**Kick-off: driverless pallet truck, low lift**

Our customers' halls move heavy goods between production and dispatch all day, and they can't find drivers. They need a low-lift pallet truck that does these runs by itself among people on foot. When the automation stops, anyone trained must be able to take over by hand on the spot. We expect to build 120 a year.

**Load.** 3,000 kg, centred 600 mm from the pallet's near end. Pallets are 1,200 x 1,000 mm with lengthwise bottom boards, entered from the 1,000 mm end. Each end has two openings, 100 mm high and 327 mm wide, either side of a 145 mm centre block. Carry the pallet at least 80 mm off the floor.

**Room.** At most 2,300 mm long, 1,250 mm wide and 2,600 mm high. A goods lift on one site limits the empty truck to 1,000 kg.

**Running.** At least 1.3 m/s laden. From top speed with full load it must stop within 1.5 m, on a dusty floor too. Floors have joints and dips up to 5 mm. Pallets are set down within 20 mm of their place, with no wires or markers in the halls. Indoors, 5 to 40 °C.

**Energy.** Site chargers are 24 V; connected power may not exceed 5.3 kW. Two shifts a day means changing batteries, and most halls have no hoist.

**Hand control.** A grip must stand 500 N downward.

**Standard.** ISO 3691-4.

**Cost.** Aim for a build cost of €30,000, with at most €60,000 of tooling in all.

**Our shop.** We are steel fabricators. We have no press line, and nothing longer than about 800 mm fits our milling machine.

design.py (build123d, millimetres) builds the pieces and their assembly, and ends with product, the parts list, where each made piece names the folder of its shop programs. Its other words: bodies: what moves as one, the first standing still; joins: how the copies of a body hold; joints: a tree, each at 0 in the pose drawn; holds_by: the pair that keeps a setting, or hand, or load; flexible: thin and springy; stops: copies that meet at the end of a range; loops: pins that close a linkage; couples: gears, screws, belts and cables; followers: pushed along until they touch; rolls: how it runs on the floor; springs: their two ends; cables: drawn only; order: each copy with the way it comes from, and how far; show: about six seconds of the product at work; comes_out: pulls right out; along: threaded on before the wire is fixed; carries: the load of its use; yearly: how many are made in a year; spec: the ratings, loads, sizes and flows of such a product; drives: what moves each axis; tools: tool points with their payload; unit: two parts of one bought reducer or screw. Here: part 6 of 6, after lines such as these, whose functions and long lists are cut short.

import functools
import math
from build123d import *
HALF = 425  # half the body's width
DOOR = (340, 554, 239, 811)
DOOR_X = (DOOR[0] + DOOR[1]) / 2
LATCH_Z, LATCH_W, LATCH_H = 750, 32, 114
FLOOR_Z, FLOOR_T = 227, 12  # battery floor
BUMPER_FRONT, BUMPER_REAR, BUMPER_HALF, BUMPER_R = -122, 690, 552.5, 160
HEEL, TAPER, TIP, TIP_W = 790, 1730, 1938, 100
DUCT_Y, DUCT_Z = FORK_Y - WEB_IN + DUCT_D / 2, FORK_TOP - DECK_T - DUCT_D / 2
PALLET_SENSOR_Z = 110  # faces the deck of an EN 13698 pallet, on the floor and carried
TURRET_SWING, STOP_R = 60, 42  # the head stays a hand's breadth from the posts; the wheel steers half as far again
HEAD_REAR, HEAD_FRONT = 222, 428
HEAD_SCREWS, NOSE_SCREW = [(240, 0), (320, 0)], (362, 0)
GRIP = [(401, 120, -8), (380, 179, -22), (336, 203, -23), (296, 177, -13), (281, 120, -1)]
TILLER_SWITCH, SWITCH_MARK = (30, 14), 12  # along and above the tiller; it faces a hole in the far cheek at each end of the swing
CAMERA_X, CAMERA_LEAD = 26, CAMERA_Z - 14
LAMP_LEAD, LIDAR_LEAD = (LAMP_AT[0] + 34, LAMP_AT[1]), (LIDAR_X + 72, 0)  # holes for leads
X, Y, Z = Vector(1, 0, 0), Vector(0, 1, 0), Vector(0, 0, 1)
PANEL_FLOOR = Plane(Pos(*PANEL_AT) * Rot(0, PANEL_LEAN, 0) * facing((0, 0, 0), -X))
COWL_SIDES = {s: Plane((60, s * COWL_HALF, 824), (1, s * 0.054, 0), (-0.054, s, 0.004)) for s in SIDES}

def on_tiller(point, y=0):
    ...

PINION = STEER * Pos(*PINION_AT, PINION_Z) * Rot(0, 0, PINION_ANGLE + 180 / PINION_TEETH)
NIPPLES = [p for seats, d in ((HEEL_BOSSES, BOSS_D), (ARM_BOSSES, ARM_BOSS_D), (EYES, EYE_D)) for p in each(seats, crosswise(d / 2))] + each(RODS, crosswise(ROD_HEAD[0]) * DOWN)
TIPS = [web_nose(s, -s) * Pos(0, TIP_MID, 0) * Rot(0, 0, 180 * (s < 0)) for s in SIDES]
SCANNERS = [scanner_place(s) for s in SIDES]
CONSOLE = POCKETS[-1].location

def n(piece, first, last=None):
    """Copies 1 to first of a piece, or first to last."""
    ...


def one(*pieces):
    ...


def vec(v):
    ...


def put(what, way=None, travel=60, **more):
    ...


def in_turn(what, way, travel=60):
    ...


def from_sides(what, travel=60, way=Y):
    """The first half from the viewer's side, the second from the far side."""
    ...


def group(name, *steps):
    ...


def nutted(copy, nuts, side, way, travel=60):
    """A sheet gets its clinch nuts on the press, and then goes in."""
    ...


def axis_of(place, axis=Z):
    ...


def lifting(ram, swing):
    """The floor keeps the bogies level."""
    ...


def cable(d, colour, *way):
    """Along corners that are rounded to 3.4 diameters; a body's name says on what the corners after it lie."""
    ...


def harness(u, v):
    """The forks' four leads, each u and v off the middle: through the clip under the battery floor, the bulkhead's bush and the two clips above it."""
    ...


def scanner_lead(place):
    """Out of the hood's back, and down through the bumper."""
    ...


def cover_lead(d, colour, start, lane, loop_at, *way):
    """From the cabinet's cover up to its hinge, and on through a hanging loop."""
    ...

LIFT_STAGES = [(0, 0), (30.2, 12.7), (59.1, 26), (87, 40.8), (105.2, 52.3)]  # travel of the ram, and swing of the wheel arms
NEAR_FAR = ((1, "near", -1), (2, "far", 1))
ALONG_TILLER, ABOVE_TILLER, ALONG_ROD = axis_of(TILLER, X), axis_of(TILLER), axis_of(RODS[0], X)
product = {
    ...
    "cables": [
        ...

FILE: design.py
        cable(5, "grey", (282, -21, 798), (270, -21, 798), (182, 70, 712), "drive", (173, 93, 666), (170, 95, 640), (170, 74, 640)),  # line B to the brake
        # Signals. Leads that pass a bore too small for their plug have a moulded plug at the sensor, and a screw-on one at the other end.
        cable(8, "violet", (248, 334, 866), (214, 334, 866), (220, 349, 827), (272, 379, 775), (272, 451, 775), (272, 451, 1604), (259, 326, 1604), (259, 326, 1660),
              (179, 194, 1799), (136, 20, 1893), (175, 20, 1893)),  # CAN from the safety controller to the inverter
        cable(5, "violet", (248, 316, 882), (229, 316, 882), (227, 222, 867), (249, 158, 878), (264, 158, 878)),  # CAN on to the servo driver
        cable(5, "violet", (264, 145, 878), (239, 145, 878), (251, 102, 884), (270, 73, 879), (282, 73, 879)),  # CAN on to the input module
        cable(5, "green", (248, 298, 866), (231, 298, 866), (189, 102, 749), "drive", (170, 8, 690), (170, 8, 678)),  # motor encoder to the inverter
        cable(5, "green", (282, 51, 827), (270, 51, 827), "drive", (170, -8, 687), (170, -8, 678)),  # motor encoder's safe channels to the input module
        cable(5, "green", (282, 73, 827), (262, 73, 827), (265, 94, 739), "drive", (271.5, 130, 585), (271.6, 130, 580)),  # servo encoder's safe channels to the input module
        cable(4, "grey", (264, 104, 802), (247, 104, 802), (266, -41, 558), "drive", (246, -103, 406), (246, -103, 400)),  # centre switch
        cable(4, "grey", (282, 29, 879), (253, 29, 879), (193, -194, 691), (155, -286, 720), (261, -293, 964), (270.5, -309, 1029), (270.5, -309, 1034)),  # charge gauge's signal
        cable(4, "grey", (256, 0, 970), (256, 0, 963), (267, 51, 879), (282, 51, 879)),  # tiller angle sensor
        cable(5, "black", "tiller", on_tiller((NOSE_SCREW[0] - 12, 0)), on_tiller((70.3, 8.2)), on_tiller((29.5, -27.2), -1), "turret", (178, 1, 1134), (190, 0, 1100), "frame", (190, 0, 954),
              (230, 5, 854), (271, 7, 801), (282, 7, 801)),  # throttle, belly switch, keys and tiller switch
        cable(3, "black", "tiller", on_tiller((345, 40)), on_tiller((345, 29)), on_tiller((HEAD_FRONT, 29))),  # lift and horn keys
        cable(3, "black", "tiller", on_tiller(TILLER_SWITCH, -4), on_tiller(TILLER_SWITCH, 10), on_tiller((NOSE_SCREW[0] - 12, TILLER_SWITCH[1]), 10)),  # tiller switch to the throttle unit
        cable(4, "black", "forks", (1897, -180, 52), (1879, -174, 52), (1862, -208, 53), (1837, -204, 57), (1700, -DUCT_Y, DUCT_Z), (700, -DUCT_Y, DUCT_Z),
              (695, -174, 205), (695, -100, 250), (695, -100, 330), "frame", (615, -100, 330), (605, -100, 240), (581, -36, 221), *harness(-2, -2), (302, 191, 717),
              (281, 120, 759), (262, 51, 801), (282, 51, 801)),
        cable(4, "black", "forks", (1897, 180, 52), (1878, 174, 52), (1864, 205, 51), (1700, DUCT_Y, DUCT_Z), (700, DUCT_Y, DUCT_Z), (695, 174, 205), (695, 100, 250),
              (695, 100, 330), "frame", (615, 100, 330), (605, 110, 250), (575, 160, 220), *harness(2, -2), (309, 223, 702), (280, 135, 761), (262, 73, 801),
              (282, 73, 801)),
        cable(4, "black", "forks", (HEEL - 62, 0, PALLET_SENSOR_Z), (708, 0, 110), (700, 90, 200), (695, 115, 250), (695, 115, 330), "frame", (615, 115, 330),
              (605, 125, 250), (575, 172, 221), *harness(-2, 2), (313, 228, 703), (258, 118, 797), (267, 51, 853), (282, 51, 853)),  # pallet sensor
        cable(4, "grey", "cylinder", (663, 41, 367), (657, 41, 344), "frame", (600, 75, 300), (590, 95, 240), (572, 145, 221), *harness(2, 2), (257, 149, 793),
              (267, 73, 853), (282, 73, 853)),  # cylinder's end switches
        cable(4, "black", (-108, -80, 74), (-98, -80, 74), (-22, -20, 79), (-22, 320, 79), (75, 415, 76), (260, 415, 76), (295, 378, 76), (295, 378, 570), (287, 289, 630),
              (273, 130, 735), (265, 29, 801), (282, 29, 801)),  # bumper edge
        cable(6, "black", *scanner_lead(SCANNERS[0]), (250, -432, 68), (301, -391, 68), (301, -391, 640), (261, -380, 700), (262, -385, 775), (262, -451, 775),
              (262, -451, 1604), (251, -326, 1604), (251, -326, 1660), (190, -212, 1763), (148, -55, 1893), (175, -55, 1893)),  # near scanner
        cable(6, "black", *scanner_lead(SCANNERS[1]), (250, 432, 68), (301, 391, 68), (301, 391, 640), (261, 380, 700), (262, 385, 775), (262, 451, 775),
              (262, 451, 1604), (251, 326, 1604), (251, 326, 1660), (162, 103, 1837), (150, 35, 1893), (175, 35, 1893)),  # far scanner
        cable(6, "green", (296, 0, 2235), (*LIDAR_LEAD, 2235), (*LIDAR_LEAD, 2120), (301, 38, 2114), (271, 90, 2125), (271, 90, 2181), (271, 451, 2181), (271, 451, 1615),
              (258, 334, 1615), (258, 334, 1660), (247, 284, 1712), (167, -69, 1875), (177, -92, 1888), (193, -92, 1888)),  # lidar
        cable(6, "green", (47, 0, 2174), (57, 0, 2185), (130, 0, CAMERA_LEAD), (205, 0, CAMERA_LEAD), (239, 64, 2131), (263, 90, 2125), (263, 90, 2181), (263, 451, 2181),
              (263, 451, 1615), (252, 334, 1615), (252, 334, 1660), (205, 243, 1728), (166, -90, 1877), (181, -107, 1888), (193, -107, 1888)),  # camera
        cable(4, "black", (136, -122, 2105), (148, -122, 2112), (*LAMP_LEAD, 2096), (*LAMP_LEAD, 2018), (170, -137, 1907), (249, -170, 1777), (259, -170, 1777)),  # warning lamp
        cable(3, "black", (152, -300, 2030), (152, -300, 2020), (178, -205, 1982), (188, -205, 1982)),  # near antenna
        cable(3, "black", (152, 300, 2030), (152, 300, 2019), (176, -175, 1982), (188, -175, 1982)),  # far antenna
        cable(6, "red", (181, -263, 1880), (162, -263, 1880), (157, -247, 1856), (248, -192, 1777), (259, -192, 1777)),  # converter to the relay board
        cable(5, "red", (259, -88, 1777), (239, -88, 1777), (256, 155, 1790), (256, 155, 1808)),  # relay board to the computer
        cable(6, "grey", (259, -114, 1777), (248, -114, 1777), (150, -54, 1868), (157, -40, 1893), (175, -40, 1893)),  # relay board to the safety controller: supply, relay coils and feedback
        cable(4, "red", (259, -132, 1777), (247, -132, 1777), (164, -137, 1888), (193, -137, 1888)),  # relay board to the switch
        cable(4, "red", (259, -150, 1777), (248, -150, 1777), (160, -205, 1888), (188, -205, 1888)),  # relay board to the wireless client
        cable(3, "black", (180, 230, 1645), (192, 230, 1645), (216, 89, 1675), (248, -88, 1713), (259, -88, 1713)),  # fan
        cable(3, "black", (130, 60, 1675), (130, 60, 1695), (256, 245, 1780), (256, 245, 1808)),  # sounder
        cover_lead(4, "red", (38, -40, 1790), -40, -100, (240, -114, 1713), (259, -114, 1713)),  # screen's supply
        cover_lead(6, "blue", (38, 40, 1800), 40, 110, (222, 185, 1750), (256, 185, 1775), (256, 185, 1808)),  # screen to the computer
        cable(5, "green", (256, 215, 1808), (256, 215, 1785), (151, 2, 1835), (148, -122, 1888), (193, -122, 1888)),  # computer to the switch
        cable(5, "green", (188, -190, 1982), (168, -190, 1982), (172, -137, 1982), (193, -137, 1982)),  # wireless client to the switch
        cable(5, "green", (175, -55, 1977), (149, -55, 1977), (168, -107, 1982), (193, -107, 1982)),  # safety controller to the switch
        cover_lead(4, "yellow", (46, -168, 1904), -168, -100, (150, -40, 1977), (175, -40, 1977)),  # front stop button
        cover_lead(4, "grey", (46, -168, 1832), -158, -88, (150, -25, 1977), (175, -25, 1977)),  # mode selector
        cover_lead(4, "grey", (46, -168, 1760), -148, -76, (150, -10, 1977), (175, -10, 1977)),  # reset button
        cable(4, "yellow", (101, -353, 1699), (101, -347, 1699), (151, -25, 1893), (175, -25, 1893)),  # near stop button
        cable(4, "yellow", (101, 353, 1699), (101, 347, 1699), (161, 5, 1893), (175, 5, 1893)),  # far stop button
        cover_lead(3, "grey", (36, 170, 1904), 170, 100, (150, 35, 1977), (175, 35, 1977)),  # panel key 1
        cover_lead(3, "grey", (36, 170, 1856), 162, 88, (150, 20, 1977), (175, 20, 1977)),  # panel key 2
        cover_lead(3, "grey", (36, 170, 1808), 154, 76, (150, 5, 1977), (175, 5, 1977)),  # panel key 3
        cover_lead(3, "grey", (36, 170, 1760), 146, 64, (150, -10, 1893), (175, -10, 1893)),  # panel key 4
        # Hoses
        cable(15, "black", (178, -357, 430), (71, -357, 430), (167, -288, 328), (239, -240, 257), (292, -205, 206), (354, -205, 206), (452, -189.5, 218.5),
              (491, -189.5, 218.5), (574, -165, 214), "cylinder", (655, -85, 338), (655, -52, 338)),  # DN 8, to the lift cylinder
        cable(8, "black", (178, -327, 430), (133, -327, 430), (155, -300, 470), (214, -231, 554), (214, -214, 554)),  # DN 4, to the near plunger cylinder
        cable(8, "black", (214, -166, 554), (214, -158, 554), (268, -17, 562), (266, 25, 564), (225, 114, 560), (214, 157, 554), (214, 166, 554)),  # DN 4, on to the far one
    ],
    "order": [
        # The seats of links and cylinder are reamed in the rear wall while it is still open at both sides.
        group("rear wall", put("Rear bulkhead-1"), put("Cross tube-1", X, 140), put(n("Foot rib", 2) + n("Link lug", 4), X, 140), put("Pin collar-3", -Y)),
        group("frame", put("Mid bulkhead-1"), put("Door side-1", -Y), put("Blind side-1", Y), put("Battery floor-1", -Z, 160), put("@rear wall", X, 150),
              put(n("Battery guide", 2), Z, 840), put(n("Castor shelf", 2), -Z, 110), put("Front rail-1", Z), put("Rear cover-1", X, 120),
              put(n("Rear post", 2), -Z, 830), put(n("Lid ledge", 2), Z), put("Switch bracket-1", -X)),
        put("@frame"), put(n("Trunk bush", 3, 4), path=[[-30, 0, 0], [0, 0, 200], [-340, 0, 0]]), put(n("Lead clip", 2), -X), put(n("Lead clip screw", 2), -X),
        put(["Hose clip-1", "Lead clip-3"], -Z), put(n("Lead clip screw", 3, 4), -Z),
        *[put([f"{piece}-{k}" for piece in ("Castor plate", "Castor fork", "Castor wheel")], -Z, 120) for k in (1, 2)], put(n("Castor screw", 8), -Z, 200),
        group("drive unit",
              put("Drive plate-1"), put(n("Guide sleeve", 2), Z, 150), put(n("Guide bush", 2), -Z), put(n("Guide bush", 3, 4), Z),
              put(one("Slewing outer ring", "Slewing inner ring"), -Z), put(n("Outer ring screw", 8), -Z), put("Ring gear-1", -Z),
              put(one("Gearbox", "Gearbox input", "Gearbox layshaft", "Gearbox output"), -Z, 100), put(n("Inner ring screw", 8), Z, 90),
              put(one("Wheel centre", "Wheel tyre"), -Y, 100), put(n("Wheel screw", 5), -Y),
              put(one("Steering servo", "Steering shaft"), Z, 100), put(n("Servo screw", 4), Z), put("Pinion key-1", axis_of(PINION, X), 8), put("Pinion-1", -Z),
              put("Pinion washer-1", -Z), put("Pinion screw-1", -Z), put("Centre switch-1", Z), put("Centre switch nut-1", Z),
              group("keyed motor", put(one("Traction stator", "Traction rotor")), put(one("Motor key", "Brake key"), X, 8)),
              put("@keyed motor", Z, 80), put(n("Motor screw", 4), Z), put(one("Brake", "Brake disc"), Z), put(n("Brake screw", 3), Z), put("Brake circlip-1", Z),
              put("Motor encoder-1", Z), put(n("Encoder screw", 2), Z)),
        put("@drive unit", path=[[-12, 0, 0], [0, 0, 350], [-400, 0, 0]]),
        put(n("Guide post", 2), Z, 280), put(n("Post washer", 2), -Z), put(n("Post screw", 2), -Z), put(n("Drive spring", 2), Z, 170),
        *[put([f"Pressure barrel-{k}", f"Pressure plunger-{k}"], Z) for k in (1, 2)],
        # The brackets are tightened last, with the drive pushed up, so that its sleeves set the posts parallel.
        put(n("Guide bracket", 2), Z), put(n("Post washer", 3, 4), Z), put(n("Post screw", 3, 4) + n("Pressure screw", 2), Z), put(n("Bracket screw", 4), -X),
        put(one("Pump block", "Pump motor", "Oil tank"), path=[[-20, 0, 0], [0, 0, 200], [-300, 0, 0]]), put(n("Pump screw", 4), -X),
        group("crank", put("Torque tube-1"), put("Crank cheek-2", -Y, 170), put("Crank cheek-3", Y, 170), put("Pivot boss-1", -Y, 170), put("Pivot boss-2", Y, 170),
              put("Crank cheek-1", -Y), put("Crank cheek-4", Y), *from_sides(n("Crank journal", 2)), *from_sides(n("Pin collar", 9, 10), way=-Y),
              put(["Pivot bush-1", "Pivot bush-3"], -Y), put(["Pivot bush-2", "Pivot bush-4"], Y), put(n("Grease nipple", 2), -X, 20),
              *[step for k, side, s in NEAR_FAR for step in (
                  group(f"{side} block", put(f"Crank block-{k}"), put([f"Crank bush-{k}", f"Crank ball-{k}"], Y * -s)), put(f"@{side} block", Y * s))]),
        put("@crank", -Z, 160), put(n("Block screw", 6), Z),
        *[put(f"Battery rail-{k}", path=[[-40 * s, 0, 0], [0, 0, 870]]) for k, _, s in NEAR_FAR], put(n("Battery rail screw", 8), Z),
        *[step for k in (1, 2) for step in (group(f"link {k}", put(f"Upper link-{k}"), put([f"Link bush-{k}", f"Link bush-{k + 2}"], -Y)), put(f"@link {k}", X, 120))],
        *from_sides(n("Link pin", 2)), put(n("Link lock", 2), -Z),
        *[step for k, side, _ in NEAR_FAR for step in (
            group(f"{side} rod", put(f"Push rod-{k}"), put(f"Rod eye-{k}", X), *in_turn([f"Rod socket-{k}", f"Rod stud-{k}", f"Rod nut-{2 * k}", f"Rod nut-{2 * k - 1}", f"Rod head-{k}"], -ALONG_ROD),
                  put([f"Rod bush-{2 * k - 1}", f"Rod bush-{2 * k + 3}"], -Y), put([f"Rod bush-{2 * k}", f"Rod bush-{2 * k + 4}"], Y),
                  *[put(f"Grease nipple-{g}", axis_of(NIPPLES[g - 1]), 20) for g in (k + 4, k + 6)]),
            *(group(f"roller {r}", put([f"Roller core-{r}", f"Roller tyre-{r}"]),
                    *(put([f"Roller inner ring-{b}", f"Roller outer ring-{b}"], way) for b, way in ((2 * r - 1, -Y), (2 * r, Y))),
                    put(f"Roller axle-{r}", Y, 100), *from_sides(n("Roller shim", 2 * r - 1, 2 * r))) for r in (k, k + 2)),
            group(f"{side} bogie", put(f"Bogie plate-{2 * k}"), put(f"Bogie bush-{2 * k}", Y), put(f"@roller {k}", -Y), put(f"@roller {k + 2}", -Y),
                  put(f"Bogie plate-{2 * k - 1}", -Y), put(f"Bogie bush-{2 * k - 1}", -Y), put(n("Axle lock", 2 * k - 1, 2 * k) + n("Axle lock", 2 * k + 3, 2 * k + 4), Z)),
            group(f"{side} running gear", put(f"Arm boss-{k}"), *from_sides(n("Arm cheek", 2 * k - 1, 2 * k)), *from_sides(n("Pivot bush", 2 * k + 3, 2 * k + 4)),
                  put(f"Grease nipple-{k + 2}", axis_of(NIPPLES[k + 1]), 20), put(f"@{side} bogie", X, 200), *from_sides(n("Trunnion", 2 * k - 1, 2 * k)), put(n("Trunnion lock", 2 * k - 1, 2 * k), Z),
                  put(f"@{side} rod", -X), put(f"Rod pin-{k}", -Y, 130), put(f"Rod lock-{k + 2}", X + Z)))],
        group("forks", put("Carriage plate-1"), put(n("Carriage rib", 2) + n("Head rib", 2) + n("Link lug", 5, 6), -X, 100), put("Carriage cap-1", Z), put("Pallet stop-1", X),
              put(n("Fork deck", 2), -Z), put(n("Near web", 2) + n("Far web", 2), -Z, 100), put(n("Lead guard", 2), -Z, 100), put(n("Fork tip", 2), X),
              *from_sides(n("Pin collar", 2), way=-Y), put("Pin collar-4", -Y), put(n("Pin collar", 5, 8), -Z),
              put("Pallet sensor-1", -X, 80), put("Pallet sensor nut-1", -X, 80),
              *[put(what, axis_of(place), 40) for k, place in enumerate(TIPS, 1) for what in (f"Tip guard-{k}", f"Tip photocell-{k}", n("Photocell screw", 2 * k - 1, 2 * k))],
              put("@near running gear", -Z, 100), put("@far running gear", -Z, 100), *from_sides(n("Pivot pin", 2), 200), put(n("Pivot lock", 3, 4), -Z),
              put(one("Cylinder barrel", "Cylinder ram"), -X, 120), put("Ram pin-2", -Y, 90), put("Ram lock-2", -Z)),
        put("@forks", X, 220),
        # A pin's cross hole is lined up by a punch through the open hole of its collar, and the lock follows the punch in.
        *from_sides(n("Heel pin", 2), 210, -Y), put(n("Pivot lock", 2), -Z), *from_sides(n("Crank pin", 2), 170, -Y), put(n("Rod lock", 2), -Z),
        *from_sides(n("Link pin", 3, 4), 200), put(n("Link lock", 3, 4), Z, 150), put("Ram pin-1", -Y, 90), put("Ram lock-1", -Z),
        put("Controller plate-1", -X, 100), put(n("Controller plate screw", 4), -X), put(n("Power clip", 2), -X), put(n("Power clip screw", 2), -X),
        put(one("Traction inverter", "Servo driver", "Input module", "Stop terminals", "Contactor", "Branch fuses", "Main contactor", "Control fuses", "Main fuse"), -X, 100),
        put(n("Unit screw", 20), -X), put("Battery socket-1", -X), put(n("Plug screw", 2), -X),
        put("Disconnect-1", path=[[0, 0, -10], [-150, 0, 0]]), put(n("Switch screw", 2), axis_of(CONSOLE)),
        put(n("Battery gate", 2), path=[[0, 0, FLOOR_T + 2], [0, -60, 0]]), group("door", put("Door-1"), put("Door hook-1", Y), put(n("Door pad", 4), Y)),

        put("@door", (0, -0.3, 1), 60, turn={"at": [DOOR_X, -HALF, DOOR[2]], "axis": vec(X), "angle": 15}),
        put(one("Door latch", "Latch bolt"), (0, -0.6, -0.8), 60, turn={"at": [DOOR_X, -HALF, LATCH_Z + LATCH_H / 2], "axis": vec(X), "angle": -40}),
        put("Latch bracket-1", Y), put("Latch screw-1", Y),
        group("turret", put("Turret bracket-1"), put("Turret housing-1", Z), put(n("Housing screw", 4), Z), put(n("Stop pin", 2), Z),
              put(one("Turret inner ring", "Turret outer ring"), Z), put("Turret shaft-1", Z, 100), put("Stop finger-1", -X), put(["Turret inner ring-2", "Turret outer ring-2"], -Z),
              put("Magnet collar-1", -Z), put("Collar screw-1", -X), put("Angle sensor-1", -Z), put(n("Angle sensor screw", 2), Z),
              *[put([f"Detent body-{k}", f"Detent ball-{k}"], Y * s) for k, _, s in NEAR_FAR], put("Cowl stay-1", path=[[0, 0, -5], [-100, 0, 0]]), put(n("Cowl stay screw", 2), -Z)),
        put("@turret", -X, 120), put(n("Turret screw", 4), -X),
        group("hatch", put("Wheel hatch-1"), put(n("Hatch foot", 2), X)), put("@hatch", -X), put(n("Hatch screw", 2), Z),
        group("bumper", put("Bumper plate-1"), put("Bumper rim-1", -Z), put(n("Bumper rail", 2), Z), put("Bumper edge-1", -Z),
              put("Cable clip-1", -Z), put("Clip screw-1", Z), put("Clip nut-1", -Z),
              *[step for k, place in enumerate(SCANNERS, 1) for step in (
                  *nutted(f"Scanner hood-{k}", n("Hood nut", 2 * k - 1, 2 * k), Z, Z), put(f"Lead bush-{k + 2}", Z, 20),
                  put(n("Hood screw", 2 * k - 1, 2 * k), -Z), put([f"Scanner-{k}", f"Scanner head-{k}"], axis_of(place, X), 90),
                  put(n("Scanner screw", 2 * k - 1, 2 * k), -axis_of(place, X), 20), put(f"Scanner guard-{k}", axis_of(place, X), 90),
                  *from_sides(n("Guard screw", 2 * k - 1, 2 * k), 20, axis_of(place, Y)))]),
        put("@bumper", -Z, 210), *from_sides(n("Bumper screw", 10)),
        group("portal", put("Crossbeam-1"), put("Post-1", -Y), put("Cabinet rail-1", Y), put("Post-2", Y), *from_sides(n("Post foot", 2), way=-Y), put(n("Post cap", 2), -Z),
              *[step for k, _, s in NEAR_FAR for step in nutted(f"Cabinet hanger-{k}", n("Hanger nut", 2 * k - 1, 2 * k), Y * s, -X)], put("Lidar trough-1", -Z),
              group("lidar box", put("Lidar box-1"), put(n("Lidar nut", 4), -Z, 10), put(n("Cheek nut", 4), X, 10)), put("@lidar box", Z, 120), put("Lead bush-1", Z), put("Lead bush-2", -X)),
        put("@portal", Z, 450), *from_sides(n("Foot screw", 8)), *from_sides(n("Trunk bush", 2), 30, -Y),
        put("Cowl-1", path=[[0, 0, 7], [-160, 0, 200]]), *[put(n("Cowl screw", 2 * k - 1, 2 * k), COWL_SIDES[s].z_dir, 30) for k, _, s in NEAR_FAR],
        put("Turret ring-1", Z), put("Clevis-1", Z), put(n("Clevis screw", 4), Z), put("Rest pin-1", -Y, 110),
        group("tiller", put("Tiller arm-1"), put("Tiller boss-1", -Y, 70), put(n("Strut lug", 2), -ABOVE_TILLER), *from_sides(n("Grip stub", 4)), *from_sides(n("Tiller bush", 2)),
              put("Tiller switch-1", Y, 40), put("Near shell-1", -Y, 90), put(n("Head sleeve", 3), -Y), put(n("Head screw", 2), -Y), put("Key pad-1", Y, 50),
              put("Far shell-1", Y, 90), put(n("Head sleeve", 4, 6), Y), put(n("Head screw", 3, 4), Y),
              put(one("Throttle unit", "Belly button") + n("Butterfly", 2), ALONG_TILLER, 90), *from_sides(n("Nose screw", 2)),
              *from_sides(one("Near grip", "Far grip")), put(n("Grip lock", 4), -ABOVE_TILLER)),
        put("@tiller", ALONG_TILLER, 120), put("Tiller pin-1", -Y, 110), *from_sides(n("Clevis cap", 2)), *from_sides(n("Cap screw", 2)),
        put(one("Gas spring rod", "Gas spring tube"), -X, 120), put(one("Strut foot pin", "Strut head pin"), -Y, 70),
        group("cabinet", put("Cabinet shell-1"), put(n("Fixed leaf nut", 6) + n("Lamp bracket nut", 2), -Z, 10), put(n("Catch nut", 2) + n("Filter nut", 4), Z, 10),
              *nutted("Mounting plate-1", n("Plate nut", 6) + n("Board nut", 4), X, -X, 280), *from_sides(n("Cabinet side", 2)), *from_sides(n("Stay boss", 2), way=-Y),
              put("Cabinet lip-1", -X), put("Cabinet seal-1", -X), put("Sounder-1", -Z), put("Button nut-6", Z),
              put("Fan-1", Z), *[put([f"Filter grille-{k}", f"Filter mat-{k}"], -Z) for k in (1, 2)], put(n("Fan screw", 4) + n("Filter screw", 4), -Z),
              put("Navigation computer-1", -X, 250), put(n("Computer screw", 4), -X),
              put("DIN rail-1", -X, 250), put(n("Rail screw", 2), -X), put(one("Safety controller", "Ethernet switch", "Wireless client", "DC converter"), -X, 250),
              put(n("Board standoff", 4), -X), put("Relay board-1", -X, 250), put(n("Board screw", 4), -X),
              *[put([f"Antenna base-{k}", f"Antenna-{k}"], Z) for k in (1, 2)], put(n("Antenna nut", 2), -Z),
              put("Lamp bush-1", Z), put("Lamp bracket-1", Z), put(n("Lamp bracket screw", 2), Z), put(one("Warning lamp", "Lamp lens"), Z, 90), *from_sides(n("Lamp screw", 2)),
              put(["Stop button-2", "Stop head-2"], -Y), put(["Stop button-3", "Stop head-3"], Y), put("Button nut-4", Y), put("Button nut-5", -Y)),
        put("@cabinet", -X, 320), *from_sides(n("Hanger screw", 4), 30, -Y), put(n("Floor bush", 2), Z, 20),
        *[put(what, path=[[0, -s * 22, 0], [-200, 0, 0]]) for k, _, s in NEAR_FAR for what in ([f"Stay rod-{k}", f"Stay tube-{k}"], f"Stay screw-{k}")],
        group("cabinet front", put("Cabinet front-1"), *nutted("Front top-1", n("Cover leaf nut", 6), -Z, Z), put("Front bottom-1", -Z), put("Cover catch-1", -Z),
              *from_sides(n("Stay boss", 3, 4), way=-Y), put("Cabinet lip-2", X), put(one("Touchscreen", "Screen gasket", "Screen glass"), -X),
              put(n("Screen clamp", 4), X), put(n("Screen screw", 4), X),
              *[put([f"Panel key-{k}", f"Key face-{k}"], -X) for k in range(1, 5)], put(n("Key nut", 4), X),
              put(one("Stop button", "Stop head"), -X), put(one("Mode selector", "Selector knob"), -X), put(one("Reset button", "Reset cap"), -X), put(n("Button nut", 3), X)),
        put("@cabinet front", -X, 100), *[put([f"Fixed leaf-{k}", f"Cover leaf-{k}"], Z) for k in (1, 2)], put(n("Fixed leaf screw", 6) + n("Cover leaf screw", 6), Z),
        # The cover is swung open for the stays' upper screws, and shut after them
        *from_sides(n("Stay screw", 3, 4), 22, -Y), put(n("Catch screw", 2), -Z),
        put(n("Camera cheek", 2), -X), put(n("Cheek screw", 4), -X), put(one("Camera", "Camera back"), -X, 100),
        *from_sides(["Camera screw-1", "Camera screw-3", "Camera screw-2", "Camera screw-4"], 20),
        group("lidar", put("Lidar plate-1"), put(one("Lidar", "Lidar dome"), Z), put(n("Lidar screw", 4), -Z)),
        put(n("Lidar standoff", 4), Z), put("@lidar", Z), put(n("Lidar plate screw", 4), Z),
        # The cover goes on last, under the tiller and round the cowl. The leads of key and gauge are long enough to be plugged in first.
        group("cover", put("Front cover-1"), put(n("Panel tape", 2), PANEL_FLOOR.z_dir), put("Front panel-1", PANEL_FLOOR.z_dir), put(n("Cover tab", 2), -Z),
              put(one("Deck plate", "Deck mat"), Z), put(one("Charge gauge", "Key switch"), axis_of(CONSOLE)), put(n("Deck nut", 2), -axis_of(CONSOLE), 45)),
        put("Skirt tape-1", -X), put("@cover", -X, 400), put(n("Cover screw", 2), X), put(n("Disconnect screw", 2), axis_of(CONSOLE)), put("Disconnect knob-1", axis_of(CONSOLE)),
        # The first battery is hoisted in. With the plug pulled, the clamps eased, and door and gates lifted out, it slides out at the side.
        put(one("Battery tray", "Battery cells"), Z, 860), put(n("Battery clamp", 2), Z, 310), put(n("Clamp screw", 4), X), put("Battery plug-1", X),
        put("Battery lid-1", Z, 100),
    ],
    "show": [
        {"move": {"traction": 640}, "seconds": 1.5},
        *[lifting(*stage) for stage in LIFT_STAGES[1:]],
        {"move": {"traction": 0}, "seconds": 1.5},
        {"move": {"steer": 90, "turret": TURRET_SWING, "tiller": 35}, "seconds": 0.9},
        {"move": {"steer": 0, "turret": 0, "tiller": 0}, "seconds": 0.7},
        *[lifting(*stage) for stage in LIFT_STAGES[-2::-1]],
    ],
    "spec": {"size": [TIP - BUMPER_FRONT, 2 * BUMPER_HALF, None], "grams": 900000, "volts": 24, "watts": 5300,
             "loads": [{"on": "Near grip-1", "newtons": 500, "way": vec(-Z), "at": vec(on_tiller(GRIP[2][::2], GRIP[2][1]))}]},
}
